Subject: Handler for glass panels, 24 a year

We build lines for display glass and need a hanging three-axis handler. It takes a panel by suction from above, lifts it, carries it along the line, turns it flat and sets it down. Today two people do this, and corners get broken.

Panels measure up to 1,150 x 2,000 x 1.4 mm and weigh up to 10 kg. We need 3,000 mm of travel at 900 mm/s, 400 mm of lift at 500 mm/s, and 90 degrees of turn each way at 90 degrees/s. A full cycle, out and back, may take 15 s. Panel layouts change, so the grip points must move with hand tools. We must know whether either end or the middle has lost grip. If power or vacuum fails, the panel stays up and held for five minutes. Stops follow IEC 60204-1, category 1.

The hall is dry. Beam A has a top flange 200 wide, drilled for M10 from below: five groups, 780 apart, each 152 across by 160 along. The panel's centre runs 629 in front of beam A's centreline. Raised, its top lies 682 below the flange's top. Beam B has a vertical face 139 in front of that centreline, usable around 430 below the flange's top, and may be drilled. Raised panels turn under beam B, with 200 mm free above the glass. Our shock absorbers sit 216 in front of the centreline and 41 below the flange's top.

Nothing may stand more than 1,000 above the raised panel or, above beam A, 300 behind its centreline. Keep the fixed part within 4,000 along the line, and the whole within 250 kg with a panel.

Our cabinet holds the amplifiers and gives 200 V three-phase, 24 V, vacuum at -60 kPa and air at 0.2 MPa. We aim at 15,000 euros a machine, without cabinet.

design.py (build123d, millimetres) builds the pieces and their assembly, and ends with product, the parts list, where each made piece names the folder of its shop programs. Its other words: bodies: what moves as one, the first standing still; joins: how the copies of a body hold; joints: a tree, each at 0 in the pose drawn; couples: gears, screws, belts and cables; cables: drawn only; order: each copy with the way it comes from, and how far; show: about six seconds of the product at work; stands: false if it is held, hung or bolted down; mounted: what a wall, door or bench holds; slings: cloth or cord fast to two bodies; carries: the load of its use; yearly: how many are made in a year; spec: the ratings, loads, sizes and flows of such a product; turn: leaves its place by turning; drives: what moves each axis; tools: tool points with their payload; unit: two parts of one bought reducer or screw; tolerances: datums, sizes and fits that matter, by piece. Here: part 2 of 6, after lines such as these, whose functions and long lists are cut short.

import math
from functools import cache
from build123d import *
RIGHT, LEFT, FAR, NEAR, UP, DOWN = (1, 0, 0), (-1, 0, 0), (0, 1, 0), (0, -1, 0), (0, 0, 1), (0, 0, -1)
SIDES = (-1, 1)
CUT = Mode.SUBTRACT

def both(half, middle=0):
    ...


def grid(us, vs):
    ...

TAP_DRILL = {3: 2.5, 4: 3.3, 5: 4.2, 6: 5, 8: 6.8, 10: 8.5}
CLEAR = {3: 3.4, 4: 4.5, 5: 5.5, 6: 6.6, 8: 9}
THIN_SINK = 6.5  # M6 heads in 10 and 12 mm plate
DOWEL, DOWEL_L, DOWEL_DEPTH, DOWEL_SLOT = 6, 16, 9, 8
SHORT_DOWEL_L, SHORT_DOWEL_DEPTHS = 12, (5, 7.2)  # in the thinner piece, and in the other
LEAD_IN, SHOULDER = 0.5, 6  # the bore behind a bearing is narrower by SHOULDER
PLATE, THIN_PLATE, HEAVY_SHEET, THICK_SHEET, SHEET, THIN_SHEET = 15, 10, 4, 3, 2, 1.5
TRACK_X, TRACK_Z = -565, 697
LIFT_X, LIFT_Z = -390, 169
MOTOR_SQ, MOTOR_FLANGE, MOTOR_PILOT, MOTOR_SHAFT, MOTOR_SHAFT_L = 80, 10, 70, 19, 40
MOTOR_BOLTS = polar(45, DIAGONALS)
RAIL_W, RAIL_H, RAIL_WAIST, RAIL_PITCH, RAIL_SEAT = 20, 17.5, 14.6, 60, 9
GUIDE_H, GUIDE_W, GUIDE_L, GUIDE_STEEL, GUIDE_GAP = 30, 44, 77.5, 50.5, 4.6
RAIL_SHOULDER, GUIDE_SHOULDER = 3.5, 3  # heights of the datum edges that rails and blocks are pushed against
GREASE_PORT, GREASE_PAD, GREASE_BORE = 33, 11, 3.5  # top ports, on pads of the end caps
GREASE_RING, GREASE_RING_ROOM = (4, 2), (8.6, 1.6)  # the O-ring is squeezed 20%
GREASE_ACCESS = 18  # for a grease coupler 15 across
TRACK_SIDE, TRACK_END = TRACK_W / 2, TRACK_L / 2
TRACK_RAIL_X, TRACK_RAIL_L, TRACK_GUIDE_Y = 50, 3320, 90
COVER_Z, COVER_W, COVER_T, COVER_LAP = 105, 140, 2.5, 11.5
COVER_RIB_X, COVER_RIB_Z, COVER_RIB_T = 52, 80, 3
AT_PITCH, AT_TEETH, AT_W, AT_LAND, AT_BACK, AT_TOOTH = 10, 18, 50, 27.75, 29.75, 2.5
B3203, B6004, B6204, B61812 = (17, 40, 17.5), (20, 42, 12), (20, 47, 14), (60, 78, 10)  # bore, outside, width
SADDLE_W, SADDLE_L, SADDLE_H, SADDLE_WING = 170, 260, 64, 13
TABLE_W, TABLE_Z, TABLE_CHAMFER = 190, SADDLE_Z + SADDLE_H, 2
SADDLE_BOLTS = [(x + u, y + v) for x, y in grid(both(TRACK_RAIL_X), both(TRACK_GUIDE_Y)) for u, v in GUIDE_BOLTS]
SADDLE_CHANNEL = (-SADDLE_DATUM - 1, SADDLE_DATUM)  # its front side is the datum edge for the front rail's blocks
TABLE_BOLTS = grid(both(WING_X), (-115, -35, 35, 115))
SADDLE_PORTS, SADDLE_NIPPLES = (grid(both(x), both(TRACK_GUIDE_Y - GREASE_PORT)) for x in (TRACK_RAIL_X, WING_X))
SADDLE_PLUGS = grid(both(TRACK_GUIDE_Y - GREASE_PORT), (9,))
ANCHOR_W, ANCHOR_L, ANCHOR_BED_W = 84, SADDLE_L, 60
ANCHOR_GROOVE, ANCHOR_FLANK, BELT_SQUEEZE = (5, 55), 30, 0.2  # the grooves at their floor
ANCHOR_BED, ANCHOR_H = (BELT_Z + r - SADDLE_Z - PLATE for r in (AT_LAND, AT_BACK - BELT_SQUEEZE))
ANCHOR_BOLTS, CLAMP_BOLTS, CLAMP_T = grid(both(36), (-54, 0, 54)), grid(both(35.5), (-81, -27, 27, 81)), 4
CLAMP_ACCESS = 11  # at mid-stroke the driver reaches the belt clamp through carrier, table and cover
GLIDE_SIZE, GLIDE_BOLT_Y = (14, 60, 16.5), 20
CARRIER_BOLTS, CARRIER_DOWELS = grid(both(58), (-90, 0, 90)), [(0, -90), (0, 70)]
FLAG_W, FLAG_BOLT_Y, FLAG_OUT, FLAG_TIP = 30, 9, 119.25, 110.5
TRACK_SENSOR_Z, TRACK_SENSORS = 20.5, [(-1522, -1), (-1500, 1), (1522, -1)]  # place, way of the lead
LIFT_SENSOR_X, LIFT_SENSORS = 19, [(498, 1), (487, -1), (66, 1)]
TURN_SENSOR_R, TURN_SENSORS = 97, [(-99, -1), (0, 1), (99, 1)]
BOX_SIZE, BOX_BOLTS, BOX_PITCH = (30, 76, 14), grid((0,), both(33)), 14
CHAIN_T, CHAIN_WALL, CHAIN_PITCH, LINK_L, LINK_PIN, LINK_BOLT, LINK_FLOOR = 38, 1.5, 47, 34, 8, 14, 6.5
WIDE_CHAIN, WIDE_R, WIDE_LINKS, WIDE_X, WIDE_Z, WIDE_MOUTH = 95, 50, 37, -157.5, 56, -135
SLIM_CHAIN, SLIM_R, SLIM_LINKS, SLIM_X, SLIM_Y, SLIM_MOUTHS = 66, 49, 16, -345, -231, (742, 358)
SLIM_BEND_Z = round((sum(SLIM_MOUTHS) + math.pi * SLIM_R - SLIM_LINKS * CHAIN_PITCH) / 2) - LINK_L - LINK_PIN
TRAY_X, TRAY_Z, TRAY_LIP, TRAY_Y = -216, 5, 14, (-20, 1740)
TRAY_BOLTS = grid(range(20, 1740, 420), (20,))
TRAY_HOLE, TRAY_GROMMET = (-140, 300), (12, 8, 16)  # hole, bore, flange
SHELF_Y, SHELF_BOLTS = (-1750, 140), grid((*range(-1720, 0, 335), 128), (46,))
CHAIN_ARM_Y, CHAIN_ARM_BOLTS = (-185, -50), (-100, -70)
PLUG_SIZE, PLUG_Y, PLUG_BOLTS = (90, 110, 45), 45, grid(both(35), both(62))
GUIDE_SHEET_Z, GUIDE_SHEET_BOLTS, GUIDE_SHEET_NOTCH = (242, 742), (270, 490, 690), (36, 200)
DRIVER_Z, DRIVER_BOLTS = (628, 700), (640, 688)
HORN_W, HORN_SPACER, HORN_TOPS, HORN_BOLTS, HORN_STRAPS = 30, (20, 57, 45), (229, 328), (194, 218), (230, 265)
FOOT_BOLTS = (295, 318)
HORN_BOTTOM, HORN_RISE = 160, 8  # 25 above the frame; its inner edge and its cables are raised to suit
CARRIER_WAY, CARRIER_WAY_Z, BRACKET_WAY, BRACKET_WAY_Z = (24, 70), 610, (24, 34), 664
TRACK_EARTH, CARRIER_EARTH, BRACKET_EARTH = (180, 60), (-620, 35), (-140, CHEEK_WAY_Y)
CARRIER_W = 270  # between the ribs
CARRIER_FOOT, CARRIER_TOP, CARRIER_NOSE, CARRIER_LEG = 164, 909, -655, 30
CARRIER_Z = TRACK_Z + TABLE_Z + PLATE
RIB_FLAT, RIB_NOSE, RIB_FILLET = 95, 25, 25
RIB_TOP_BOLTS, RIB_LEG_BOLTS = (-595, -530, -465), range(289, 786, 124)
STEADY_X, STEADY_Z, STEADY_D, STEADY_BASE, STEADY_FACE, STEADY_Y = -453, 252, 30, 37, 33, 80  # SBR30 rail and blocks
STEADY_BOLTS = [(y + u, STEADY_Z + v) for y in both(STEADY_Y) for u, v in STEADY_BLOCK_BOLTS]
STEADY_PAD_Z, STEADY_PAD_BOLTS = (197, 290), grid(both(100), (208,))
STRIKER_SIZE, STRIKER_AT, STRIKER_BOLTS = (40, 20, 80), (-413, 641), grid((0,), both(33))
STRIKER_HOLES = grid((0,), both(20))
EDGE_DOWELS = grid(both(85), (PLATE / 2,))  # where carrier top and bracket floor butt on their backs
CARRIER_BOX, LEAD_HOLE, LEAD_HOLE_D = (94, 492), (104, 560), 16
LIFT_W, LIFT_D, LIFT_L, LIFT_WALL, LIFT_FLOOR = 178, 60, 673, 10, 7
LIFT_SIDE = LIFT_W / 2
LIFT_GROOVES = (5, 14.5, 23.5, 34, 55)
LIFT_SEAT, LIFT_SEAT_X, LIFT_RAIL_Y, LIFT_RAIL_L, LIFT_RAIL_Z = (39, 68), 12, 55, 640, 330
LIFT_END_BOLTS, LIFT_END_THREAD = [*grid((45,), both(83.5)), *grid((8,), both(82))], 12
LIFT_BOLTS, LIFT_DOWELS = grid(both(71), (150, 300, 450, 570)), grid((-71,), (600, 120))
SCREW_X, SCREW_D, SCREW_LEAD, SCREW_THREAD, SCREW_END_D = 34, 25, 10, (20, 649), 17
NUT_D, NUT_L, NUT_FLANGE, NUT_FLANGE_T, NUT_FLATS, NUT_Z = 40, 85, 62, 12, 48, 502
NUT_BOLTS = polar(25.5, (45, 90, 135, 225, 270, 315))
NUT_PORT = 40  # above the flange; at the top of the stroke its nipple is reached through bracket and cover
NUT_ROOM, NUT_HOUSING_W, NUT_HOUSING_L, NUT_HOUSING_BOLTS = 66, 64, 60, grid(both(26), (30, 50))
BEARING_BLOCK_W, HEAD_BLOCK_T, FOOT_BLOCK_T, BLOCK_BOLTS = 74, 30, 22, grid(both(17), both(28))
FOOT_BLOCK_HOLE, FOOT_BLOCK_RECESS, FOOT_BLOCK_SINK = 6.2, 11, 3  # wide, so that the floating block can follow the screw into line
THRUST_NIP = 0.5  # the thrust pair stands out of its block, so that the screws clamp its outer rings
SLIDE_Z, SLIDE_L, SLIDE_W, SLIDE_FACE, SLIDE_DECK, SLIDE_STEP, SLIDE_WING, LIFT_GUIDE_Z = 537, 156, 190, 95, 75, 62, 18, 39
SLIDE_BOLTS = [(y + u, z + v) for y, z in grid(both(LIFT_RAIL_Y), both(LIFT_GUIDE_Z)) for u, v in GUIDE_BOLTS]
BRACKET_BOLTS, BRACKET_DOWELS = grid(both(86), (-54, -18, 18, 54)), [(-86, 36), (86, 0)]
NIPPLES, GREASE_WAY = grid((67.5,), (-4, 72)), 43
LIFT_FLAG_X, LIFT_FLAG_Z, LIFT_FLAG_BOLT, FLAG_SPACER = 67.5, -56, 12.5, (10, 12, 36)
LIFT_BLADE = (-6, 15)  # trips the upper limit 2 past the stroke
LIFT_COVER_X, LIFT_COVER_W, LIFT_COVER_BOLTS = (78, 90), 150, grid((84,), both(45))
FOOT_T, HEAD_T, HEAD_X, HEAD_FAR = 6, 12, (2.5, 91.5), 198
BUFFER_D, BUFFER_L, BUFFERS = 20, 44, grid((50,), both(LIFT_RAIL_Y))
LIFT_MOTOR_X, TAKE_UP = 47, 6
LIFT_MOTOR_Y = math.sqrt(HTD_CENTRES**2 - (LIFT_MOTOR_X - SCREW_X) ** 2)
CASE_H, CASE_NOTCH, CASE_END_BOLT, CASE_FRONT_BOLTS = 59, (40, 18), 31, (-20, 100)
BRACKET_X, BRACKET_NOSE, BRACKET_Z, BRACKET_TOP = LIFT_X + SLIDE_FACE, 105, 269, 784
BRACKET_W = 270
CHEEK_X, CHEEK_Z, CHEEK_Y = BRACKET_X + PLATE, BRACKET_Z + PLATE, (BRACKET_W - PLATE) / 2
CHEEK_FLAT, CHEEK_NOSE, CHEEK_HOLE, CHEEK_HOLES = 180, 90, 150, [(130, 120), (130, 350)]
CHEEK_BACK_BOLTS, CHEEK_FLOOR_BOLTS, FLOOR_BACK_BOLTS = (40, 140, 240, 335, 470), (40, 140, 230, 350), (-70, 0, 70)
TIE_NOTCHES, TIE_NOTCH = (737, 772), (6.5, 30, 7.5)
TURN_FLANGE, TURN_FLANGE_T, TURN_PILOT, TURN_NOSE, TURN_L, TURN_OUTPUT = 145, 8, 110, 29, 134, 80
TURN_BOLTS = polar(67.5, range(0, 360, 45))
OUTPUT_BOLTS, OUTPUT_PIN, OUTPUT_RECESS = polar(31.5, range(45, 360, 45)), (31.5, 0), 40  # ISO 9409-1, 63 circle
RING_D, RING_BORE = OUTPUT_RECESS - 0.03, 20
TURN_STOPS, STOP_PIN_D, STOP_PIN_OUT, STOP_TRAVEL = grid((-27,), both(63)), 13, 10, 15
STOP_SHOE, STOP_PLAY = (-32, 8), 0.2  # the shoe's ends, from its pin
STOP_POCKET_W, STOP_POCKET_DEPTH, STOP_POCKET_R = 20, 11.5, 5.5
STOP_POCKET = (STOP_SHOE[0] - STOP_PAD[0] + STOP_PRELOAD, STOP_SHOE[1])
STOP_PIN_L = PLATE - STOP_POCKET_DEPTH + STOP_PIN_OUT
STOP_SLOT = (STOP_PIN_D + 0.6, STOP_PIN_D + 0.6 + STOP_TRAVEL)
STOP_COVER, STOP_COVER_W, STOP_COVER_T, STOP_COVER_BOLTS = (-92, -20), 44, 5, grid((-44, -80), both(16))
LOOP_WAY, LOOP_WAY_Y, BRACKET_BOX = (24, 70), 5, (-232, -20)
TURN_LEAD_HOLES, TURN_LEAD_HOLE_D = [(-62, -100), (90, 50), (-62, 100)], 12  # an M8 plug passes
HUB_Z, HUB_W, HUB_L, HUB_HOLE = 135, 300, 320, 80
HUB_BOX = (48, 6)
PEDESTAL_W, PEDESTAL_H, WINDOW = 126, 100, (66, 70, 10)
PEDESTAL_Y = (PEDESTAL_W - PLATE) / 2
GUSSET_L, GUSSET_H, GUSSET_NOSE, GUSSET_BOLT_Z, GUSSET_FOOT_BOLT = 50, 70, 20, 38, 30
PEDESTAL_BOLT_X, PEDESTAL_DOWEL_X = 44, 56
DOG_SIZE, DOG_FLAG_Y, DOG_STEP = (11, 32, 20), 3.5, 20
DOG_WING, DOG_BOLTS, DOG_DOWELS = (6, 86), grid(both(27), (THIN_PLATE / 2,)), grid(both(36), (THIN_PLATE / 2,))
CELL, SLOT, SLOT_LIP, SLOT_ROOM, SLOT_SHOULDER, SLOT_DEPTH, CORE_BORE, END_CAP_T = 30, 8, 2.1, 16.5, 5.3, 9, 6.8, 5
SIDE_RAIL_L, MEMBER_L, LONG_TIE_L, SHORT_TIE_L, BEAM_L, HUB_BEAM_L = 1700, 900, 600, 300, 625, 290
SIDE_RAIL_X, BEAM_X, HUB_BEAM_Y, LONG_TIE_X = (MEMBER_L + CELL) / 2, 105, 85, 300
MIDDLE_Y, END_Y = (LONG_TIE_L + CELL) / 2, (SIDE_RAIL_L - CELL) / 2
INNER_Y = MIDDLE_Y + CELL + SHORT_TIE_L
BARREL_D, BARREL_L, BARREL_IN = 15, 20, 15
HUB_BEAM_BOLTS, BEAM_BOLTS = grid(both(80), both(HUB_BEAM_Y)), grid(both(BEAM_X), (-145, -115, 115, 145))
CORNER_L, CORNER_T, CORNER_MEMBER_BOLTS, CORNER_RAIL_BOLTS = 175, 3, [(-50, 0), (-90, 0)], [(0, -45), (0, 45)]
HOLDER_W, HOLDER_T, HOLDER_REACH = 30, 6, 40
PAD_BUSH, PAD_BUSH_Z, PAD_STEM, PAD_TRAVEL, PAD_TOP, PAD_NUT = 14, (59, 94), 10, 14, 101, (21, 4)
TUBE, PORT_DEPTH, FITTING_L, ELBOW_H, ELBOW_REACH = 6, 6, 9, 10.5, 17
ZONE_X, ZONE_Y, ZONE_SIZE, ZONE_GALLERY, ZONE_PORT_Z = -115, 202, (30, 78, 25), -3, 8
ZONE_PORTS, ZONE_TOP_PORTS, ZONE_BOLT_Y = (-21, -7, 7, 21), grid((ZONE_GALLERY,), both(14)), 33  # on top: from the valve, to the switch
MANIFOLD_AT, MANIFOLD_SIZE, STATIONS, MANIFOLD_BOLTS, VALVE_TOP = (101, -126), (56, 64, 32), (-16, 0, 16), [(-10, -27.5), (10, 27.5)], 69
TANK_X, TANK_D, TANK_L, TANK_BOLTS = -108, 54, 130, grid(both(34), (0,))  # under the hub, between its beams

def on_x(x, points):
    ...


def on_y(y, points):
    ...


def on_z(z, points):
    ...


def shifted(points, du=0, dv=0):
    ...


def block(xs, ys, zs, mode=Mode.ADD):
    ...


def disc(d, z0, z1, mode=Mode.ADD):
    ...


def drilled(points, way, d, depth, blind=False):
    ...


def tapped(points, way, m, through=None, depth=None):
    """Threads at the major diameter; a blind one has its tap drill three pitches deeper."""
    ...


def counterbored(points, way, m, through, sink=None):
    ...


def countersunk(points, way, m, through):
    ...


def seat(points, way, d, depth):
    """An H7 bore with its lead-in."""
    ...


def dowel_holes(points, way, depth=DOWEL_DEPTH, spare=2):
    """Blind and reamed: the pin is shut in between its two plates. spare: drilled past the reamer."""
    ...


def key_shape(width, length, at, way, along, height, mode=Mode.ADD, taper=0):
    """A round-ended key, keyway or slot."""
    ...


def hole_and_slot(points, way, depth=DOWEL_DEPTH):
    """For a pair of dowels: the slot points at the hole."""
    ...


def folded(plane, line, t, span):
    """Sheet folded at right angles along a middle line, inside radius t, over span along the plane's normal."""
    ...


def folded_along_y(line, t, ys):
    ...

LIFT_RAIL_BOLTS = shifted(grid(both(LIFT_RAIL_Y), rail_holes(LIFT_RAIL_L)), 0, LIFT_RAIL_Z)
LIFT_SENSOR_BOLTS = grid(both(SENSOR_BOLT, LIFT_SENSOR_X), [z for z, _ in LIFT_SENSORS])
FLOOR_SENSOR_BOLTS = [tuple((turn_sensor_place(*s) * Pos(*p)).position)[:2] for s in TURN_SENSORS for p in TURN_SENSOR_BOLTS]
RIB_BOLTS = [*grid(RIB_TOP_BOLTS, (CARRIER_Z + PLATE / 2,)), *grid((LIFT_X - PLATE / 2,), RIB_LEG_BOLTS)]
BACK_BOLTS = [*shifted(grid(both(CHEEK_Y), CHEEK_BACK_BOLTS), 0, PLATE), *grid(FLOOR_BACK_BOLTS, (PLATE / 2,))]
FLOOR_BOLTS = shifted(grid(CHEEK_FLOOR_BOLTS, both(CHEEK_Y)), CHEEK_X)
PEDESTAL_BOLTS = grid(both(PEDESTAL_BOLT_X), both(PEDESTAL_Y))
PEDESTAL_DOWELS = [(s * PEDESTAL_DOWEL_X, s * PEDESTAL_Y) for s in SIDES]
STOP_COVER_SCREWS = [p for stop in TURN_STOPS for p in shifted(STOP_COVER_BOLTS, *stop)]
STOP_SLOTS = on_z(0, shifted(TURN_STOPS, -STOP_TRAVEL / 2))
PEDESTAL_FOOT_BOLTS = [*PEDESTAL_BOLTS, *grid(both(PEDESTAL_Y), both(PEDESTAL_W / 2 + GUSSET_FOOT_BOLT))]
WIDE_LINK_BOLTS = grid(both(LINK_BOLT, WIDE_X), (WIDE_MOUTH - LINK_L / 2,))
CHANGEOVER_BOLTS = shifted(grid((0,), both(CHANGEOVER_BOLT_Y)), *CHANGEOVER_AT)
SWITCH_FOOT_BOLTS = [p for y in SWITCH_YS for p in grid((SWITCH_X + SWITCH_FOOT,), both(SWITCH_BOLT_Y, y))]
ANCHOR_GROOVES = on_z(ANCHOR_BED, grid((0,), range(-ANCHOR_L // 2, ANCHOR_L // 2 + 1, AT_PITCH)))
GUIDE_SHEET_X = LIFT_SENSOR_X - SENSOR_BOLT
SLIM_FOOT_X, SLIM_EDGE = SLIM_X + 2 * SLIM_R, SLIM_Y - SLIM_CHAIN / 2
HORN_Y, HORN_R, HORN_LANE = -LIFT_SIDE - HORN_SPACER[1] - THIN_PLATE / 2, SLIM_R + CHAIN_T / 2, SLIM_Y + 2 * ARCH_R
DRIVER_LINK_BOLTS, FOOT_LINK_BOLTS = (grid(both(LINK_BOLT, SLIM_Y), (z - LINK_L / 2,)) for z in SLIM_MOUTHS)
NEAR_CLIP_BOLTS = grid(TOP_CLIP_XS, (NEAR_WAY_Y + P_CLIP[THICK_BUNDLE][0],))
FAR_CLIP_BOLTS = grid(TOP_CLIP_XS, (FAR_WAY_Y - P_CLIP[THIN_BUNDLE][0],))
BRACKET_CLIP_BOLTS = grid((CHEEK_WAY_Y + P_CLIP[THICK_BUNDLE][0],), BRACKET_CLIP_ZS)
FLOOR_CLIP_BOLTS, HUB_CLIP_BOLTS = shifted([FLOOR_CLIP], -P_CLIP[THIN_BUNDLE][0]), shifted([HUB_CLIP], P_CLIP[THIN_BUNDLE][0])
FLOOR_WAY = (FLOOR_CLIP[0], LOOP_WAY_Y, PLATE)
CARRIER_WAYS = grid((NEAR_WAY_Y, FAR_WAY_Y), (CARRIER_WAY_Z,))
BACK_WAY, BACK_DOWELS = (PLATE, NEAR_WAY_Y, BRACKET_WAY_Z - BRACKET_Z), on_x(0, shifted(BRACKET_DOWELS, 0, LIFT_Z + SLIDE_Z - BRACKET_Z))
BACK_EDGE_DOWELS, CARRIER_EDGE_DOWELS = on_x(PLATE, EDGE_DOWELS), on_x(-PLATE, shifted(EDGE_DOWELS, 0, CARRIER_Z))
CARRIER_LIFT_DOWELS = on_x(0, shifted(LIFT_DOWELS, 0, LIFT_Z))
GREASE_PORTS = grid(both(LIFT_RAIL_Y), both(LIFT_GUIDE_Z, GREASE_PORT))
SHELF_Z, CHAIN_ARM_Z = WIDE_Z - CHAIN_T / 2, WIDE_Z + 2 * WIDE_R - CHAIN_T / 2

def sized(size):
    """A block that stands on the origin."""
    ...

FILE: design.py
def make_cable_tray():
    t = SHEET / 2
    with BuildPart() as tray:
        folded_along_y([(-t, 28), (-t, TRAY_Z + t), (TRAY_X + TRACK_SIDE + t, TRAY_Z + t), (TRAY_X + TRACK_SIDE + t, TRAY_Z + TRAY_LIP)], SHEET, TRAY_Y)
        drilled(on_x(0, TRAY_BOLTS), LEFT, CLEAR[4] + 0.5, SHEET)
        drilled(on_z(TRAY_Z, shifted([TRAY_HOLE], TRACK_SIDE)), UP, TRAY_GROMMET[0], SHEET)
    return tray.part


def make_chain_shelf():
    t = SHEET / 2
    with BuildPart() as shelf:
        folded_along_y([(-t, SHELF_Z + 17), (-t, SHELF_Z - t), (WIDE_X - WIDE_CHAIN / 2 + TRACK_SIDE, SHELF_Z - t)], SHEET, SHELF_Y)
        drilled(on_x(0, SHELF_BOLTS), LEFT, CLEAR[4] + 0.5, SHEET)
        drilled(on_z(SHELF_Z, shifted(WIDE_LINK_BOLTS + shifted(PLUG_BOLTS, WIDE_X, PLUG_Y), TRACK_SIDE)), DOWN, CLEAR[4], SHEET)
    return shelf.part


# ================================================================ Traverse slide and carrier
def make_traverse_saddle():
    side, way_z = SADDLE_W / 2, SADDLE_PLUGS[0][1]
    with BuildPart() as saddle:
        block(both(side), both(SADDLE_L / 2), (-GUIDE_SHOULDER, SADDLE_H))
        block(SADDLE_CHANNEL, both(SADDLE_L / 2), (-GUIDE_SHOULDER, 0), CUT)
        block(both(side - SADDLE_WING), both(SADDLE_L / 2), (PLATE, SADDLE_H), CUT)
        counterbored(on_z(PLATE, SADDLE_BOLTS), DOWN, 5, PLATE)
        tapped(on_z(PLATE, ANCHOR_BOLTS), DOWN, 5, PLATE)
        tapped(on_z(PLATE, grid(both(COVER_RIB_X), both(GLIDE_BOLT_Y))), DOWN, 4, PLATE)
        tapped(on_z(SADDLE_H, TABLE_BOLTS), DOWN, 6)
        # Grease goes from a nipple down the wing, along a plugged cross hole, and into each block's top port
        drilled(on_z(SADDLE_H, SADDLE_NIPPLES), DOWN, TAP_DRILL[8], SADDLE_H - way_z - 2, blind=True)
        tapped(on_z(SADDLE_H, SADDLE_NIPPLES), DOWN, 8, 8)
        for s in SIDES:
            drilled(on_x(s * side, SADDLE_PLUGS), (-s, 0, 0), TAP_DRILL[5], side - TRACK_RAIL_X + 3, blind=True)
            tapped(on_x(s * side, SADDLE_PLUGS), (-s, 0, 0), 5, 10)
        drilled(on_z(0, SADDLE_PORTS), UP, GREASE_BORE, way_z, blind=True)
    return saddle.part


def make_belt_anchor():  # its grooves take twelve AT10 teeth of each belt end, good for 4400 N
    flare = 2 * AT_TOOTH * math.tan(math.radians(ANCHOR_FLANK))
    with BuildPart() as anchor:
        sized((ANCHOR_W, ANCHOR_L, ANCHOR_H))
        block(both(ANCHOR_BED_W / 2), both(ANCHOR_L / 2), (ANCHOR_BED, ANCHOR_H), CUT)
        for at in ANCHOR_GROOVES:
            key_shape(*(size + flare for size in ANCHOR_GROOVE), at, DOWN, RIGHT, AT_TOOTH, CUT, ANCHOR_FLANK)
        counterbored(on_z(ANCHOR_H, ANCHOR_BOLTS), DOWN, 5, ANCHOR_H)
        tapped(on_z(ANCHOR_H, CLAMP_BOLTS), DOWN, 5, depth=15)
    return anchor.part


def make_belt_clamp():
    with BuildPart() as clamp:
        with BuildSketch():
            RectangleRounded(ANCHOR_W + 2, ANCHOR_L, 3)
        extrude(amount=CLAMP_T)
        drilled(on_z(0, CLAMP_BOLTS), UP, CLEAR[5], CLAMP_T)
    return clamp.part


def make_cover_glide():
    with BuildPart() as glide:
        sized(GLIDE_SIZE)
        counterbored(on_z(GLIDE_SIZE[2], grid((0,), both(GLIDE_BOLT_Y))), DOWN, 4, GLIDE_SIZE[2], 6)
    return glide.part


def make_traverse_table():
    with BuildPart() as table:
        sized((TABLE_W, SADDLE_L, PLATE))
        chamfer(table.faces().sort_by(Axis.Z)[-1].edges(), TABLE_CHAMFER)
        counterbored(on_z(PLATE, TABLE_BOLTS), DOWN, 6, PLATE)
        tapped(on_z(PLATE, CARRIER_BOLTS), DOWN, 8, PLATE)
        dowel_holes(on_z(PLATE, CARRIER_DOWELS), DOWN)
        drilled(on_z(0, CLAMP_BOLTS), UP, CLAMP_ACCESS, PLATE)
        drilled(on_z(0, SADDLE_NIPPLES), UP, GREASE_ACCESS, PLATE)
        tapped(on_x(TABLE_W / 2, grid(both(FLAG_BOLT_Y), (PLATE / 2,))), LEFT, 3)
        tapped(on_x(-TABLE_W / 2, grid(CHAIN_ARM_BOLTS, (PLATE / 2,))), RIGHT, 5)
    return table.part


def make_traverse_flag():
    face, top = TABLE_W / 2 + THIN_SHEET / 2, COVER_Z + 1
    with BuildPart() as flag:
        folded_along_y([(face, TABLE_Z + 13), (face, top), (FLAG_OUT, top), (FLAG_OUT, TRACK_SENSOR_Z), (FLAG_TIP, TRACK_SENSOR_Z)], THIN_SHEET, both(FLAG_W / 2))
        drilled(on_x(TABLE_W / 2, grid(both(FLAG_BOLT_Y), (TABLE_Z + PLATE / 2,))), RIGHT, CLEAR[3], THIN_SHEET)
    return flag.part


def make_chain_arm():
    t, face = THICK_SHEET, -TABLE_W / 2
    top, hem, (near, far) = CHAIN_ARM_Z - t / 2, CHAIN_ARM_Z - 21, CHAIN_ARM_Y
    with BuildPart() as arm:
        folded(Plane.YZ, [(near + t / 2, hem), (near + t / 2, top), (far - t / 2, top), (far - t / 2, hem)], t, (TRAY_X, face - 10))
        folded_along_y([(face - t / 2, TABLE_Z), (face - t / 2, top), (face - 14, top)], t, (near + 10, far - 10))
        drilled(on_x(face, grid(CHAIN_ARM_BOLTS, (TABLE_Z + PLATE / 2,))), LEFT, CLEAR[5], t)
        drilled(on_z(CHAIN_ARM_Z, WIDE_LINK_BOLTS), DOWN, CLEAR[4], t)
    return arm.part


def make_carrier_top():
    back = LIFT_X - PLATE - TRACK_X
    with BuildPart() as top:
        block((CARRIER_NOSE - TRACK_X, back), both(CARRIER_W / 2), (0, PLATE))
        counterbored(on_z(PLATE, CARRIER_BOLTS), DOWN, 8, PLATE)
        hole_and_slot(on_z(0, CARRIER_DOWELS), UP)
        drilled(on_z(0, CLAMP_BOLTS), UP, CLAMP_ACCESS, PLATE)
        drilled(on_z(0, SADDLE_NIPPLES), UP, GREASE_ACCESS, PLATE)
        tapped(on_z(PLATE, shifted([*NEAR_CLIP_BOLTS, *FAR_CLIP_BOLTS, CARRIER_EARTH], -TRACK_X)), DOWN, 5, PLATE)
        for y, _ in CARRIER_WAYS:
            key_shape(*CARRIER_WAY, (back, y, 0), UP, RIGHT, PLATE, CUT)
        for s in SIDES:
            tapped(on_y(s * CARRIER_W / 2, shifted(grid(RIB_TOP_BOLTS, (PLATE / 2,)), -TRACK_X)), (0, -s, 0), 6)
        tapped(on_x(back, grid(FLOOR_BACK_BOLTS, (PLATE / 2,))), LEFT, 6)
        dowel_holes(on_x(back, EDGE_DOWELS), LEFT, spare=0)
    return top.part


def make_carrier_back():
    with BuildPart() as back:
        block((-PLATE, 0), both(CARRIER_W / 2), (CARRIER_FOOT, CARRIER_Z + PLATE))
        counterbored(on_x(0, grid(FLOOR_BACK_BOLTS, (CARRIER_Z + PLATE / 2,))), LEFT, 6, PLATE)
        counterbored(on_x(0, STEADY_BOLTS), LEFT, 8, PLATE)
        tapped(on_x(0, STEADY_PAD_BOLTS), LEFT, 8, PLATE)
        drilled(on_x(0, shifted(LIFT_BOLTS, 0, LIFT_Z)), LEFT, CLEAR[8], PLATE)
        hole_and_slot(CARRIER_LIFT_DOWELS, LEFT, SHORT_DOWEL_DEPTHS[1])
        hole_and_slot(CARRIER_EDGE_DOWELS, RIGHT)
        drilled(on_x(0, [LEAD_HOLE]), LEFT, LEAD_HOLE_D, PLATE)
        for at in on_x(0, CARRIER_WAYS):
            key_shape(*CARRIER_WAY, at, LEFT, UP, PLATE, CUT)
        tapped(on_x(0, shifted([p[::-1] for p in BOX_BOLTS], *CARRIER_BOX)), LEFT, 4, PLATE)
        for s in SIDES:
            tapped(on_y(s * CARRIER_W / 2, grid((-PLATE / 2,), RIB_LEG_BOLTS)), (0, -s, 0), 6)
    return back.part


def carrier_rib():
    """The near rib; its origin is the corner between the lift's back and the table's top."""
    foot, top, nose = CARRIER_FOOT - CARRIER_Z, CARRIER_TOP - CARRIER_Z, CARRIER_NOSE - LIFT_X
    with BuildPart() as rib:
        with BuildSketch(Plane.XZ) as outline:
            Polygon((0, foot), (0, top), (-RIB_FLAT, top), (nose, RIB_NOSE), (nose, 0), (-CARRIER_LEG, 0), (-CARRIER_LEG, foot + PLATE), (-PLATE, foot), align=None)
            fillet(outline.vertices().sort_by_distance((-CARRIER_LEG, 0, 0))[0], RIB_FILLET)
        extrude(amount=PLATE)
        counterbored(on_y(-PLATE, shifted(RIB_BOLTS, -LIFT_X, -CARRIER_Z)), FAR, 6, PLATE)
        drilled(on_y(0, shifted(STRIKER_BOLTS, STRIKER_AT[0] - LIFT_X, STRIKER_AT[1] - CARRIER_Z)), NEAR, CLEAR[5], PLATE)
    return rib.part


def make_near_rib():
    return carrier_rib()


def make_far_rib():
    return mirror(carrier_rib(), Plane.XZ)


def make_striker_block():  # meets shock absorbers on the line frame
    with BuildPart() as striker:
        Box(*STRIKER_SIZE)
        tapped(on_y(-STRIKER_SIZE[1] / 2, STRIKER_BOLTS), FAR, 5)
        counterbored(on_x(STRIKER_SIZE[0] / 2, STRIKER_HOLES), LEFT, 8, STRIKER_SIZE[0])  # to bolt it on edge, left spare
    return striker.part


def make_steady_pad():
    with BuildPart() as pad:
        block((0, PLATE), both(CARRIER_W / 2 - 1), [z - STEADY_Z for z in STEADY_PAD_Z])
        drilled(on_x(0, shifted(STEADY_BOLTS + STEADY_PAD_BOLTS, 0, -STEADY_Z)), RIGHT, CLEAR[8], PLATE)
    return pad.part


# ================================================================ Lift module
def lift_section(stock=0):
    inner, datum, ridge = LIFT_SIDE - LIFT_WALL, LIFT_RAIL_Y - RAIL_W / 2 + stock, LIFT_SEAT_X + RAIL_SHOULDER
    pad = [(LIFT_SEAT_X + stock, LIFT_SEAT[1]), (LIFT_SEAT_X, LIFT_SEAT[1])] if stock else []
    half = [(LIFT_FLOOR, LIFT_SEAT[0]), (ridge, LIFT_SEAT[0]), (ridge, datum), (LIFT_SEAT_X + stock, datum), *pad,
            (LIFT_SEAT_X, inner), (LIFT_D, inner), (LIFT_D, LIFT_SIDE), (0, LIFT_SIDE)]
    with BuildSketch() as section:
        Polygon(*half, *[(x, -y) for x, y in reversed(half)], align=None)
        with Locations(*grid(LIFT_GROOVES, both(LIFT_SIDE))):
            Rectangle(3, 3, mode=CUT)
    return section.sketch


def make_lift_body():
    with BuildPart() as body:
        extrude(lift_section(), amount=LIFT_L)
        tapped(on_x(0, LIFT_RAIL_BOLTS), RIGHT, 5, LIFT_SEAT_X)
        tapped(on_x(0, LIFT_BOLTS), RIGHT, 8, LIFT_SEAT_X)
        dowel_holes(on_x(0, LIFT_DOWELS), RIGHT, SHORT_DOWEL_DEPTHS[0])
        tapped(on_z(0, LIFT_END_BOLTS), UP, 4, depth=LIFT_END_THREAD)
        tapped(on_z(LIFT_L, LIFT_END_BOLTS), DOWN, 4, depth=LIFT_END_THREAD)
        tapped(on_y(-LIFT_SIDE, shifted(grid((SLIM_X,), HORN_BOLTS), -LIFT_X, -LIFT_Z)), FAR, 6, LIFT_WALL)
        tapped(on_y(LIFT_SIDE, LIFT_SENSOR_BOLTS), NEAR, 3, depth=6)
        tapped(on_y(-LIFT_SIDE, shifted(grid((GUIDE_SHEET_X,), GUIDE_SHEET_BOLTS), 0, -LIFT_Z)), FAR, 4, depth=8)
    return body.part


def lift_cover_section():
    (lip, crown), edge = LIFT_COVER_X, LIFT_COVER_W / 2
    half = [(crown, edge - 14), (lip + 4, edge), (lip, edge), (lip, edge - COVER_T), (lip + 2.5, edge - COVER_T), (crown - COVER_T, edge - 14.7)]
    with BuildSketch() as section:
        Polygon(*half, *[(x, -y) for x, y in reversed(half)], align=None)
        with Locations(*LIFT_COVER_BOLTS):
            Rectangle(8, 8)
    return section.sketch


def make_lift_cover():
    with BuildPart() as cover:
        extrude(lift_cover_section(), amount=LIFT_L)
        tapped(on_z(0, LIFT_COVER_BOLTS), UP, 4, depth=LIFT_END_THREAD)
        tapped(on_z(LIFT_L, LIFT_COVER_BOLTS), DOWN, 4, depth=LIFT_END_THREAD)
        drilled([(LIFT_COVER_X[1], 0, NUT_Z + NUT_PORT)], LEFT, GREASE_ACCESS, COVER_T)
    return cover.part


def make_lift_foot_plate():
    block_bolts = on_z(-FOOT_T, shifted(BLOCK_BOLTS, SCREW_X))
    with BuildPart() as plate:
        block((0, LIFT_COVER_X[1]), both(LIFT_SIDE), (-FOOT_T, 0))
        drilled(block_bolts, UP, FOOT_BLOCK_HOLE, FOOT_T)
        drilled(block_bolts, UP, FOOT_BLOCK_RECESS, FOOT_BLOCK_SINK)
        countersunk(on_z(-FOOT_T, LIFT_END_BOLTS + LIFT_COVER_BOLTS), UP, 4, FOOT_T)
        tapped(on_z(0, BUFFERS), DOWN, 6, FOOT_T)
    return plate.part


def make_lift_motor_plate():
    with BuildPart() as plate:
        block(HEAD_X, (-LIFT_SIDE, HEAD_FAR), (0, HEAD_T))
        drilled([(SCREW_X, 0, 0)], UP, B6004[1] - SHOULDER, HEAD_T)
        key_shape(MOTOR_PILOT + 0.2, MOTOR_PILOT + TAKE_UP, (LIFT_MOTOR_X, LIFT_MOTOR_Y, 0), UP, FAR, HEAD_T, CUT)  # the motor slides to tension the belt
        for at in on_z(0, shifted(MOTOR_BOLTS, LIFT_MOTOR_X, LIFT_MOTOR_Y)):
            key_shape(CLEAR[6], CLEAR[6] + TAKE_UP, at, UP, FAR, HEAD_T, CUT)
        drilled(on_z(HEAD_T, LIFT_END_BOLTS), DOWN, CLEAR[4], HEAD_T)
        counterbored(on_z(HEAD_T, shifted(BLOCK_BOLTS, SCREW_X)), DOWN, 6, HEAD_T, THIN_SINK)
        counterbored(on_z(HEAD_T, LIFT_COVER_BOLTS), DOWN, 4, HEAD_T)
        tapped(on_z(0, BUFFERS), UP, 6, HEAD_T)
        tapped([(CASE_END_BOLT, -LIFT_SIDE, HEAD_T / 2)], FAR, 3)
        tapped([(CASE_END_BOLT, HEAD_FAR, HEAD_T / 2)], NEAR, 3)
        tapped(on_x(HEAD_X[1], grid(CASE_FRONT_BOLTS, (HEAD_T / 2,))), LEFT, 3)
    return plate.part


def make_fixed_bearing_block():
    with BuildPart() as part:
        sized((2 * (LIFT_D - SCREW_X), BEARING_BLOCK_W, HEAD_BLOCK_T))
        seat([(0, 0, HEAD_BLOCK_T)], DOWN, B6004[1], 2 * B6004[2] - THRUST_NIP)
        disc(B6004[1] - SHOULDER, 0, HEAD_BLOCK_T, CUT)
        tapped(on_z(HEAD_BLOCK_T, BLOCK_BOLTS), DOWN, 6)
    return part.part


def make_floating_bearing_block():
    with BuildPart() as part:
        sized((2 * (LIFT_D - SCREW_X), BEARING_BLOCK_W, FOOT_BLOCK_T))
        seat([(0, 0, FOOT_BLOCK_T)], DOWN, B6004[1], FOOT_BLOCK_T)
        tapped(on_z(0, BLOCK_BOLTS), UP, 5)
    return part.part


def make_nut_housing():
    port = [(LIFT_D - SCREW_X, 0, NUT_PORT)]
    with BuildPart() as housing:
        block((-NUT_FLATS / 2, LIFT_D - SCREW_X), both(NUT_HOUSING_W / 2), (0, NUT_HOUSING_L))
        seat([(0, 0, 0)], UP, NUT_D, NUT_HOUSING_L)
        tapped(on_z(0, NUT_BOLTS), UP, 6)
        tapped(on_x(LIFT_D - SCREW_X, NUT_HOUSING_BOLTS), LEFT, 6)
        drilled(port, LEFT, *GREASE_RING_ROOM)
        drilled(port, LEFT, GREASE_BORE, NUT_D / 2)
    return housing.part


def make_lift_slide():
    foot, wing, length = LIFT_SEAT_X + GUIDE_H, SLIDE_W / 2 - SLIDE_WING, both(SLIDE_L / 2)
    with BuildPart() as slide:
        block((SLIDE_STEP, SLIDE_FACE), both(SLIDE_W / 2), length)
        block((foot, SLIDE_STEP), both(wing), length)
        block((SLIDE_DECK, SLIDE_FACE), both(wing), length, CUT)  # the cover passes here
        block((foot, LIFT_D), both(NUT_ROOM / 2), length, CUT)
        counterbored(on_x(SLIDE_DECK, SLIDE_BOLTS), LEFT, 5, SLIDE_DECK - foot)
        counterbored(on_x(SLIDE_DECK, shifted(NUT_HOUSING_BOLTS, 0, NUT_Z - SLIDE_Z)), LEFT, 6, SLIDE_DECK - LIFT_D)
        tapped(on_x(SLIDE_FACE, BRACKET_BOLTS), LEFT, 8)
        dowel_holes(on_x(SLIDE_FACE, BRACKET_DOWELS), LEFT)
        tapped(on_y(SLIDE_W / 2, grid((LIFT_FLAG_X,), both(LIFT_FLAG_BOLT, LIFT_FLAG_Z))), NEAR, 3)
        for s in SIDES:  # a grease way to each guide block's top port
            drilled(on_y(s * SLIDE_W / 2, NIPPLES), (0, -s, 0), TAP_DRILL[6], GREASE_WAY, blind=True)
            tapped(on_y(s * SLIDE_W / 2, NIPPLES), (0, -s, 0), 6, 8)
        drilled(on_x(foot, GREASE_PORTS), RIGHT, GREASE_BORE, NIPPLES[0][0] - foot + 1, blind=True)
        tapped([(SLIDE_DECK, 0, NUT_Z + NUT_PORT - SLIDE_Z)], LEFT, 6, SLIDE_DECK - LIFT_D)  # and one to the ball nut
    return slide.part


def make_flag_spacer():
    with BuildPart() as spacer:
        Box(*FLAG_SPACER, align=(Align.CENTER, Align.MIN, Align.CENTER))
        drilled(on_y(0, grid((0,), both(LIFT_FLAG_BOLT))), FAR, CLEAR[3], FLAG_SPACER[1])
    return spacer.part


def make_lift_flag():
    reach, t = LIFT_SENSOR_X - LIFT_FLAG_X, THIN_SHEET
    with BuildPart() as flag:
        folded(Plane.XY, [(0, t / 2), (reach, t / 2), (reach, -8.5)], t, both(6))
        block(both(t / 2, reach), (-8.5, -2.5), LIFT_BLADE)
        block(both(FLAG_SPACER[0] / 2), (0, t), both(FLAG_SPACER[2] / 2))
        drilled(on_y(0, grid((0,), both(LIFT_FLAG_BOLT))), FAR, CLEAR[3], t)
    return flag.part


def make_belt_case():
    t, relief = THIN_SHEET, 2.5
    xs, ys, top = (HEAD_X[0] - 0.4, HEAD_X[1]), (-LIFT_SIDE, HEAD_FAR + 0.5), CASE_H - t / 2
    with BuildPart() as case:
        folded_along_y([(xs[0] - t / 2, 0), (xs[0] - t / 2, top), (xs[1] + t / 2, top), (xs[1] + t / 2, 0)], t, (ys[0] + relief, ys[1] - relief))
        folded(Plane.YZ, [(ys[0] - t / 2, 0), (ys[0] - t / 2, top), (ys[1] + t / 2, top), (ys[1] + t / 2, 0)], t, (xs[0] + relief, xs[1] - relief))
        block(both(CASE_NOTCH[0] / 2, LIFT_MOTOR_X), both(2 * t, ys[1]), (0, CASE_NOTCH[1]), CUT)
        drilled([(CASE_END_BOLT, ys[0], HEAD_T / 2)], NEAR, CLEAR[3] + 0.4, t)
        drilled(on_x(xs[1], grid(CASE_FRONT_BOLTS, (HEAD_T / 2,))), RIGHT, CLEAR[3] + 0.4, t)
    return case.part


def make_chain_guide():
    """The chain's moving run slides along its web; the fixed cables go down behind it."""
    t = THICK_SHEET
    web, edge = SLIM_X - CHAIN_T / 2 - LIFT_X - 1 - t / 2, SLIM_EDGE + LIFT_SIDE + t / 2
    with BuildPart() as guide:
        folded(Plane.XY, [(4, -t / 2), (web, -t / 2), (web, edge), (4, edge)], t, GUIDE_SHEET_Z)
        drilled(on_y(0, grid((GUIDE_SHEET_X,), GUIDE_SHEET_BOLTS)), NEAR, CLEAR[4], t)
        key_shape(*GUIDE_SHEET_NOTCH, (web - t, HORN_LANE + LIFT_SIDE, GUIDE_SHEET_Z[0]), RIGHT, UP, 2 * t, CUT)
    return guide.part


def make_horn_spacer():
    with BuildPart() as spacer:
        block(both(HORN_SPACER[0] / 2), (-HORN_SPACER[1], 0), both(HORN_SPACER[2] / 2, sum(HORN_BOLTS) / 2))
        drilled(on_y(0, grid((0,), HORN_BOLTS)), NEAR, CLEAR[6], HORN_SPACER[1])
    return spacer.part


def make_chain_horn():  # carries the chain's fixed end and its cables round the bracket's path, behind the chain
    with BuildPart() as horn:
        with BuildSketch(Plane.XZ):
            Circle(HORN_R)
            Rectangle(2 * HORN_R, SLIM_BEND_Z - HORN_BOTTOM, align=(Align.CENTER, Align.MAX), mode=Mode.INTERSECT)
            Rectangle(2 * HORN_R, HORN_RISE, align=(Align.CENTER, Align.MIN))
            for s, top in zip(SIDES, HORN_TOPS):
                with Locations((s * (HORN_R - HORN_W / 2), 0)):
                    Rectangle(HORN_W, top - SLIM_BEND_Z, align=(Align.CENTER, Align.MIN))
            with Locations((0, HORN_RISE)):
                Circle(HORN_R - HORN_W, mode=CUT)
        extrude(amount=THIN_PLATE / 2, both=True)
        counterbored(on_y(-THIN_PLATE / 2, shifted(grid((-SLIM_R,), HORN_BOLTS), 0, -SLIM_BEND_Z)), FAR, 6, THIN_PLATE, THIN_SINK)
        tapped(on_x(HORN_R, shifted(grid((0,), FOOT_BOLTS), 0, -SLIM_BEND_Z)), LEFT, 4)
    return horn.part


def make_chain_foot():
    with BuildPart() as foot:
        block((0, HEAVY_SHEET), (SLIM_EDGE, HORN_Y + 8), (FOOT_BOLTS[0] - 10, SLIM_MOUTHS[1]))
        fillet(foot.edges().filter_by(Axis.X), 3)
        drilled(on_x(0, grid((HORN_Y,), FOOT_BOLTS) + FOOT_LINK_BOLTS), RIGHT, CLEAR[4], HEAVY_SHEET)
    return foot.part


# ================================================================ Bracket
def make_bracket_back():
    slide = LIFT_Z + SLIDE_Z - BRACKET_Z
    with BuildPart() as back:
        block((0, PLATE), both(BRACKET_W / 2), (0, BRACKET_TOP - BRACKET_Z))
        counterbored(on_x(0, BACK_BOLTS), RIGHT, 6, PLATE)
        drilled(on_x(0, shifted(BRACKET_BOLTS, 0, slide)), RIGHT, CLEAR[8], PLATE)
        dowel_holes(BACK_DOWELS[:1], RIGHT)
        key_shape(DOWEL, DOWEL_SLOT, BACK_DOWELS[1], RIGHT, FAR, DOWEL_DEPTH, CUT)
        hole_and_slot(BACK_EDGE_DOWELS, LEFT)
        drilled([(0, 0, LIFT_Z + NUT_Z + NUT_PORT - BRACKET_Z)], RIGHT, GREASE_ACCESS, PLATE)
        key_shape(*BRACKET_WAY, BACK_WAY, LEFT, UP, PLATE, CUT)
        tapped(on_x(PLATE, shifted(BRACKET_CLIP_BOLTS, 0, -BRACKET_Z)), LEFT, 5, PLATE)
        tapped(on_y(-BRACKET_W / 2, shifted(grid((PLATE / 2,), DRIVER_BOLTS), 0, -BRACKET_Z)), FAR, 5)
        for z in TIE_NOTCHES:  # notches for cable ties, left spare
            key_shape(*TIE_NOTCH[:2], (PLATE, -CHEEK_Y, z - BRACKET_Z), LEFT, FAR, TIE_NOTCH[2], CUT)
    return back.part

def make_bracket_floor():
    with BuildPart() as floor:
        block((CHEEK_X, BRACKET_NOSE), both(BRACKET_W / 2), (0, PLATE))
        seat([(0, 0, PLATE)], DOWN, TURN_PILOT, PLATE)
        tapped(on_z(0, [*TURN_BOLTS, BRACKET_EARTH, *FLOOR_CLIP_BOLTS]), UP, 5, PLATE)
        with BuildSketch(Plane.XY.offset(PLATE)):
            with Locations(*shifted(TURN_STOPS, sum(STOP_POCKET) / 2)):
                RectangleRounded(STOP_POCKET[1] - STOP_POCKET[0], STOP_POCKET_W, STOP_POCKET_R)
        extrude(amount=-STOP_POCKET_DEPTH, mode=CUT)
        for at in STOP_SLOTS:
            key_shape(*STOP_SLOT, at, UP, RIGHT, PLATE, CUT)
        counterbored(on_z(0, FLOOR_BOLTS), UP, 6, PLATE)
        tapped(on_z(0, FLOOR_SENSOR_BOLTS), UP, 3)
        tapped(on_z(0, shifted(BOX_BOLTS, *BRACKET_BOX) + STOP_COVER_SCREWS), UP, 4, PLATE)
        key_shape(*LOOP_WAY, FLOOR_WAY, DOWN, FAR, PLATE, CUT)
        drilled(on_z(0, TURN_LEAD_HOLES), UP, TURN_LEAD_HOLE_D, PLATE)
        tapped(on_x(CHEEK_X, grid(FLOOR_BACK_BOLTS, (PLATE / 2,))), RIGHT, 6)
        dowel_holes(on_x(CHEEK_X, EDGE_DOWELS), RIGHT, spare=0)
    return floor.part


def make_bracket_cheek():
    length, height = BRACKET_NOSE - CHEEK_X, BRACKET_TOP - CHEEK_Z
    with BuildPart() as cheek:
        with BuildSketch(Plane.XZ):
            Polygon((PLATE, 0), (length, 0), (length, CHEEK_NOSE), (CHEEK_FLAT, height), (0, height), (0, PLATE), align=None)
            with Locations(*CHEEK_HOLES):
                Circle(CHEEK_HOLE / 2, mode=CUT)
        extrude(amount=PLATE / 2, both=True)
        tapped(on_x(0, grid((0,), CHEEK_BACK_BOLTS)), RIGHT, 6)
        tapped(on_z(0, grid(CHEEK_FLOOR_BOLTS, (0,))), UP, 6)
    return cheek.part


def make_chain_driver():
    """Carries the lift chain's moving end."""
    t, web, side = HEAVY_SHEET, SLIM_X + CHAIN_T / 2, -BRACKET_W / 2
    with BuildPart() as driver:
        folded(Plane.XY, [(CHEEK_X + 1, side - t / 2), (web + t / 2, side - t / 2), (web + t / 2, SLIM_EDGE)], t, DRIVER_Z)
        block((web, web + t), both(SLIM_CHAIN / 2, SLIM_Y), (DRIVER_Z[1], SLIM_MOUTHS[0]))
        drilled(on_y(side, grid((BRACKET_X + PLATE / 2,), DRIVER_BOLTS)), NEAR, CLEAR[5], t)
        drilled(on_x(web, DRIVER_LINK_BOLTS), RIGHT, CLEAR[4], t)
    return driver.part


def make_stop_pin():
    """The pin hangs from a shoe, whose sole lies on z = 0."""
    with BuildPart() as pin:
        with BuildSketch():
            with Locations((sum(STOP_SHOE) / 2, 0)):
                RectangleRounded(STOP_SHOE[1] - STOP_SHOE[0], STOP_POCKET_W - STOP_PLAY, STOP_POCKET_R)
        extrude(amount=STOP_POCKET_DEPTH - STOP_PLAY)
        disc(STOP_PIN_D, -STOP_PIN_L, 0)
        chamfer(pin.faces().sort_by(Axis.Z)[0].edges(), LEAD_IN)
    return pin.part


def make_stop_cover():  # holds the shoe and its pad down, beside the reducer's flange
    with BuildPart() as cover:
        with BuildSketch() as outline:
            with Locations((sum(STOP_COVER) / 2, 0)):
                Rectangle(STOP_COVER[1] - STOP_COVER[0], STOP_COVER_W)
            with Locations(*[(-x, y) for x, y in TURN_STOPS]):
                Circle(TURN_FLANGE / 2 + 1, mode=CUT)
            fillet(outline.vertices(), 2)
        extrude(amount=STOP_COVER_T)
        drilled(on_z(0, STOP_COVER_BOLTS), UP, CLEAR[4], STOP_COVER_T)
    return cover.part


# ================================================================ Pedestal and suction frame
def make_pedestal_top():
    with BuildPart() as top:
        sized((PEDESTAL_W, PEDESTAL_W, THIN_PLATE))
        chamfer(top.edges().filter_by(Axis.Z), 3)
        seat([(0, 0, THIN_PLATE)], DOWN, OUTPUT_RECESS, 5)
        dowel_holes(on_z(THIN_PLATE, [OUTPUT_PIN]), DOWN, SHORT_DOWEL_DEPTHS[0])
        drilled(on_z(0, OUTPUT_BOLTS), UP, CLEAR[6], THIN_PLATE)
        counterbored(on_z(THIN_PLATE, PEDESTAL_BOLTS), DOWN, 6, THIN_PLATE, THIN_SINK)
        dowel_holes(on_z(0, PEDESTAL_DOWELS), UP, SHORT_DOWEL_DEPTHS[0])
        tapped(on_x(PEDESTAL_W / 2, DOG_BOLTS), LEFT, 5)
        dowel_holes(on_x(PEDESTAL_W / 2, DOG_DOWELS), LEFT, DOWEL_L - DOG_WING[0], spare=0)
    return top.part


def make_centring_ring():
    with BuildPart() as ring:
        disc(RING_D, 0, THIN_PLATE)
        chamfer(ring.faces().sort_by(Axis.Z)[-1].edges(), LEAD_IN)
        disc(RING_BORE, 0, THIN_PLATE, CUT)
    return ring.part


def make_pedestal_side():
    with BuildPart() as side:
        with BuildSketch(Plane.XZ):
            Rectangle(PEDESTAL_W, PEDESTAL_H, align=(Align.CENTER, Align.MIN))
            RectangleRounded(WINDOW[0], 2 * WINDOW[1], WINDOW[2], mode=CUT)
        extrude(amount=PLATE / 2, both=True)
        tapped(on_z(0, grid(both(PEDESTAL_BOLT_X), (0,))), UP, 6)
        tapped(on_z(PEDESTAL_H, grid(both(PEDESTAL_BOLT_X), (0,))), DOWN, 6)
        for z, way in ((0, UP), (PEDESTAL_H, DOWN)):
            dowel_holes([(PEDESTAL_DOWEL_X, 0, z)], way, SHORT_DOWEL_DEPTHS[1], spare=0)
        counterbored(on_y(-PLATE / 2, grid(both(PEDESTAL_Y), (GUSSET_BOLT_Z,))), FAR, 6, PLATE)
    return side.part


def make_pedestal_gusset():
    with BuildPart() as gusset:
        with BuildSketch(Plane.YZ):
            Polygon((0, 0), (GUSSET_L, 0), (GUSSET_L, GUSSET_NOSE), (5, GUSSET_H), (0, GUSSET_H), align=None)
        extrude(amount=PLATE / 2, both=True)
        tapped([(0, 0, GUSSET_BOLT_Z)], FAR, 6)
        tapped([(0, GUSSET_FOOT_BOLT, 0)], UP, 6)
    return gusset.part


def make_stop_dog():
    back, (t, length) = -DOG_SIZE[0] / 2, DOG_WING
    with BuildPart() as dog:
        with BuildSketch(Plane.YZ.offset(back)) as outline:
            Rectangle(length, THIN_PLATE, align=(Align.CENTER, Align.MIN))
            Rectangle(*DOG_SIZE[1:], align=(Align.CENTER, Align.MIN))
            fillet(outline.vertices().group_by(Axis.Y)[1].sort_by(Axis.X)[1:3], 3.5)
        extrude(amount=DOG_SIZE[0])
        for s in SIDES:  # the screws' heads lie within its thickness
            block((back + t, -back), (s * DOG_STEP, s * length / 2), (0, THIN_PLATE), CUT)
        drilled(on_x(back, DOG_BOLTS), RIGHT, CLEAR[5], t)
        seat(on_x(back, DOG_DOWELS), RIGHT, DOWEL, t)
        tapped(on_z(0, grid((0,), both(DOG_FLAG_Y))), UP, 3, depth=6)
    return dog.part


def make_turn_flag():
    reach, t = TURN_SENSOR_R - (PEDESTAL_W + DOG_SIZE[0]) / 2, THIN_SHEET
    with BuildPart() as flag:
        folded_along_y([(-5, -t / 2), (reach, -t / 2), (reach, 14)], t, both(13))
        drilled(on_z(0, grid((0,), both(DOG_FLAG_Y))), DOWN, CLEAR[3], t)
    return flag.part


def make_hub_plate():
    with BuildPart() as hub:
        sized((HUB_W, HUB_L, THIN_PLATE))
        chamfer(hub.edges().filter_by(Axis.Z), 10)
        disc(HUB_HOLE, 0, THIN_PLATE, CUT)  # the driver reaches the flange screws through it
        counterbored(on_z(THIN_PLATE, HUB_BEAM_BOLTS + BEAM_BOLTS), DOWN, 6, THIN_PLATE, THIN_SINK)
        counterbored(on_z(0, PEDESTAL_FOOT_BOLTS), UP, 6, THIN_PLATE, THIN_SINK)
        tapped(on_z(0, shifted(MANIFOLD_BOLTS, *MANIFOLD_AT) + CHANGEOVER_BOLTS + SWITCH_FOOT_BOLTS), UP, 4, THIN_PLATE)
        tapped(on_z(0, shifted(BOX_BOLTS, *HUB_BOX) + shifted(TANK_BOLTS, TANK_X)), UP, 4, THIN_PLATE)
        dowel_holes(on_z(THIN_PLATE, PEDESTAL_DOWELS), DOWN, SHORT_DOWEL_DEPTHS[0], spare=0)
        tapped(on_z(0, HUB_CLIP_BOLTS), UP, 5, THIN_PLATE)
    return hub.part


def profile_section(cells):
    """Slotted profile, one cell wide and one or two high."""
    centres = grid((0,), both(CELL / 2) if cells == 2 else (0,))
    half = [(SLOT / 2, 0), (SLOT / 2, SLOT_LIP), (SLOT_ROOM / 2, SLOT_LIP), (SLOT_ROOM / 2, SLOT_SHOULDER), (4.5, SLOT_DEPTH)]
    mouths = [Location((0, s * cells * CELL / 2), 90 + 90 * s) for s in SIDES] + [Location((s * CELL / 2, y), 90 * s) for s in SIDES for _, y in centres]
    with BuildSketch() as section:
        Rectangle(CELL, cells * CELL)
        chamfer(section.vertices(), 0.8)
        with Locations(*mouths):
            Polygon(*half, *[(-x, y) for x, y in reversed(half)], align=None, mode=CUT)
        with Locations(*centres):
            Circle(CORE_BORE / 2, mode=CUT)
        with GridLocations(CELL - 6.6, cells * CELL - 6.6, 2, 2):
            Rectangle(3.4, 3.4, mode=CUT)
        if cells == 2:
            hollow = [(12.9, 4.6), (7.6, 4.6), (3.5, 8.7), (-3.5, 8.7), (-7.6, 4.6), (-12.9, 4.6)]
            Polygon(*hollow, *[(-x, -y) for x, y in hollow], align=None, mode=CUT)
    return section.sketch


def barrel_holes(length):
    return on_y(CELL / 2, grid(both(length / 2 - BARREL_IN), (0,)))


def profile(length, cells=1, barrels=False, bolts=()):
    """A length of profile along x. barrels: cross holes for bolt connectors; bolts: (x, side of the head) for those of its neighbours."""
    with BuildPart() as bar:
        extrude(Plane.YZ * profile_section(cells), amount=length / 2, both=True)
        if barrels:
            drilled(barrel_holes(length), NEAR, BARREL_D, CELL)
        for x, side in bolts:
            counterbored([(x, side * CELL / 2, 0)], (0, -side, 0), 6, CELL, SLOT_DEPTH)
    return bar.part


MEMBER_YS = [s * y for y in (MIDDLE_Y, INNER_Y, END_Y) for s in SIDES]


def make_side_profile():
    return profile(SIDE_RAIL_L, bolts=grid(MEMBER_YS, (-1,)))


def make_end_member():
    return profile(MEMBER_L, barrels=True)


def make_inner_member():
    return profile(MEMBER_L, barrels=True, bolts=[(0, 1)])


def make_middle_member():
    return profile(MEMBER_L, barrels=True, bolts=[(0, -1), *grid(both(LONG_TIE_X), (1,))])


def make_long_tie():
    return profile(LONG_TIE_L, barrels=True)


def make_short_tie():
    return profile(SHORT_TIE_L, barrels=True)


def make_long_beam():
    return profile(BEAM_L, 2)


def make_hub_beam():
    return profile(HUB_BEAM_L, 2)


def make_corner_plate():
    edge = CELL / 2
    half = [(edge, 60), (-edge, 60), (edge - CORNER_L, edge)]
    with BuildPart() as plate:
        with BuildSketch() as outline:
            Polygon(*half, *[(x, -y) for x, y in reversed(half)], align=None)
            fillet(outline.vertices(), 3)
        extrude(amount=CORNER_T)
        drilled(on_z(0, CORNER_MEMBER_BOLTS + CORNER_RAIL_BOLTS), UP, CLEAR[6], CORNER_T)
    return plate.part


def make_pad_holder():
    with BuildPart() as holder:
        block(both(HOLDER_W / 2), (-CELL / 2, HOLDER_REACH + HOLDER_W / 2), (0, HOLDER_T))
        fillet(holder.edges().filter_by(Axis.Z), 2)
        drilled([(0, 0, 0)], UP, CLEAR[6], HOLDER_T)
        drilled([(0, HOLDER_REACH, 0)], UP, PAD_BUSH + 0.5, HOLDER_T)
    return holder.part


def make_zone_block():
    w, length, h = ZONE_SIZE
    end, outlets, top = [(ZONE_GALLERY, length / 2, ZONE_PORT_Z)], on_x(w / 2, grid(ZONE_PORTS, (ZONE_PORT_Z,))), on_z(h, ZONE_TOP_PORTS)
    with BuildPart() as part:
        sized(ZONE_SIZE)
        for ports, way, depth in ((end, NEAR, 13), (outlets, LEFT, w / 2 - ZONE_GALLERY), (top, DOWN, h - ZONE_PORT_Z)):
            drilled(ports, way, TAP_DRILL[5], depth, blind=True)
            tapped(ports, way, 5, PORT_DEPTH)
        drilled([(ZONE_GALLERY, -length / 2, ZONE_PORT_Z)], FAR, TAP_DRILL[8], length - 13, blind=True)  # gallery, plugged
        tapped([(ZONE_GALLERY, -length / 2, ZONE_PORT_Z)], FAR, 8, 10)
        counterbored(on_z(h, grid((-BEAM_X - ZONE_X,), both(ZONE_BOLT_Y))), DOWN, 4, h, 6)
    return part.part
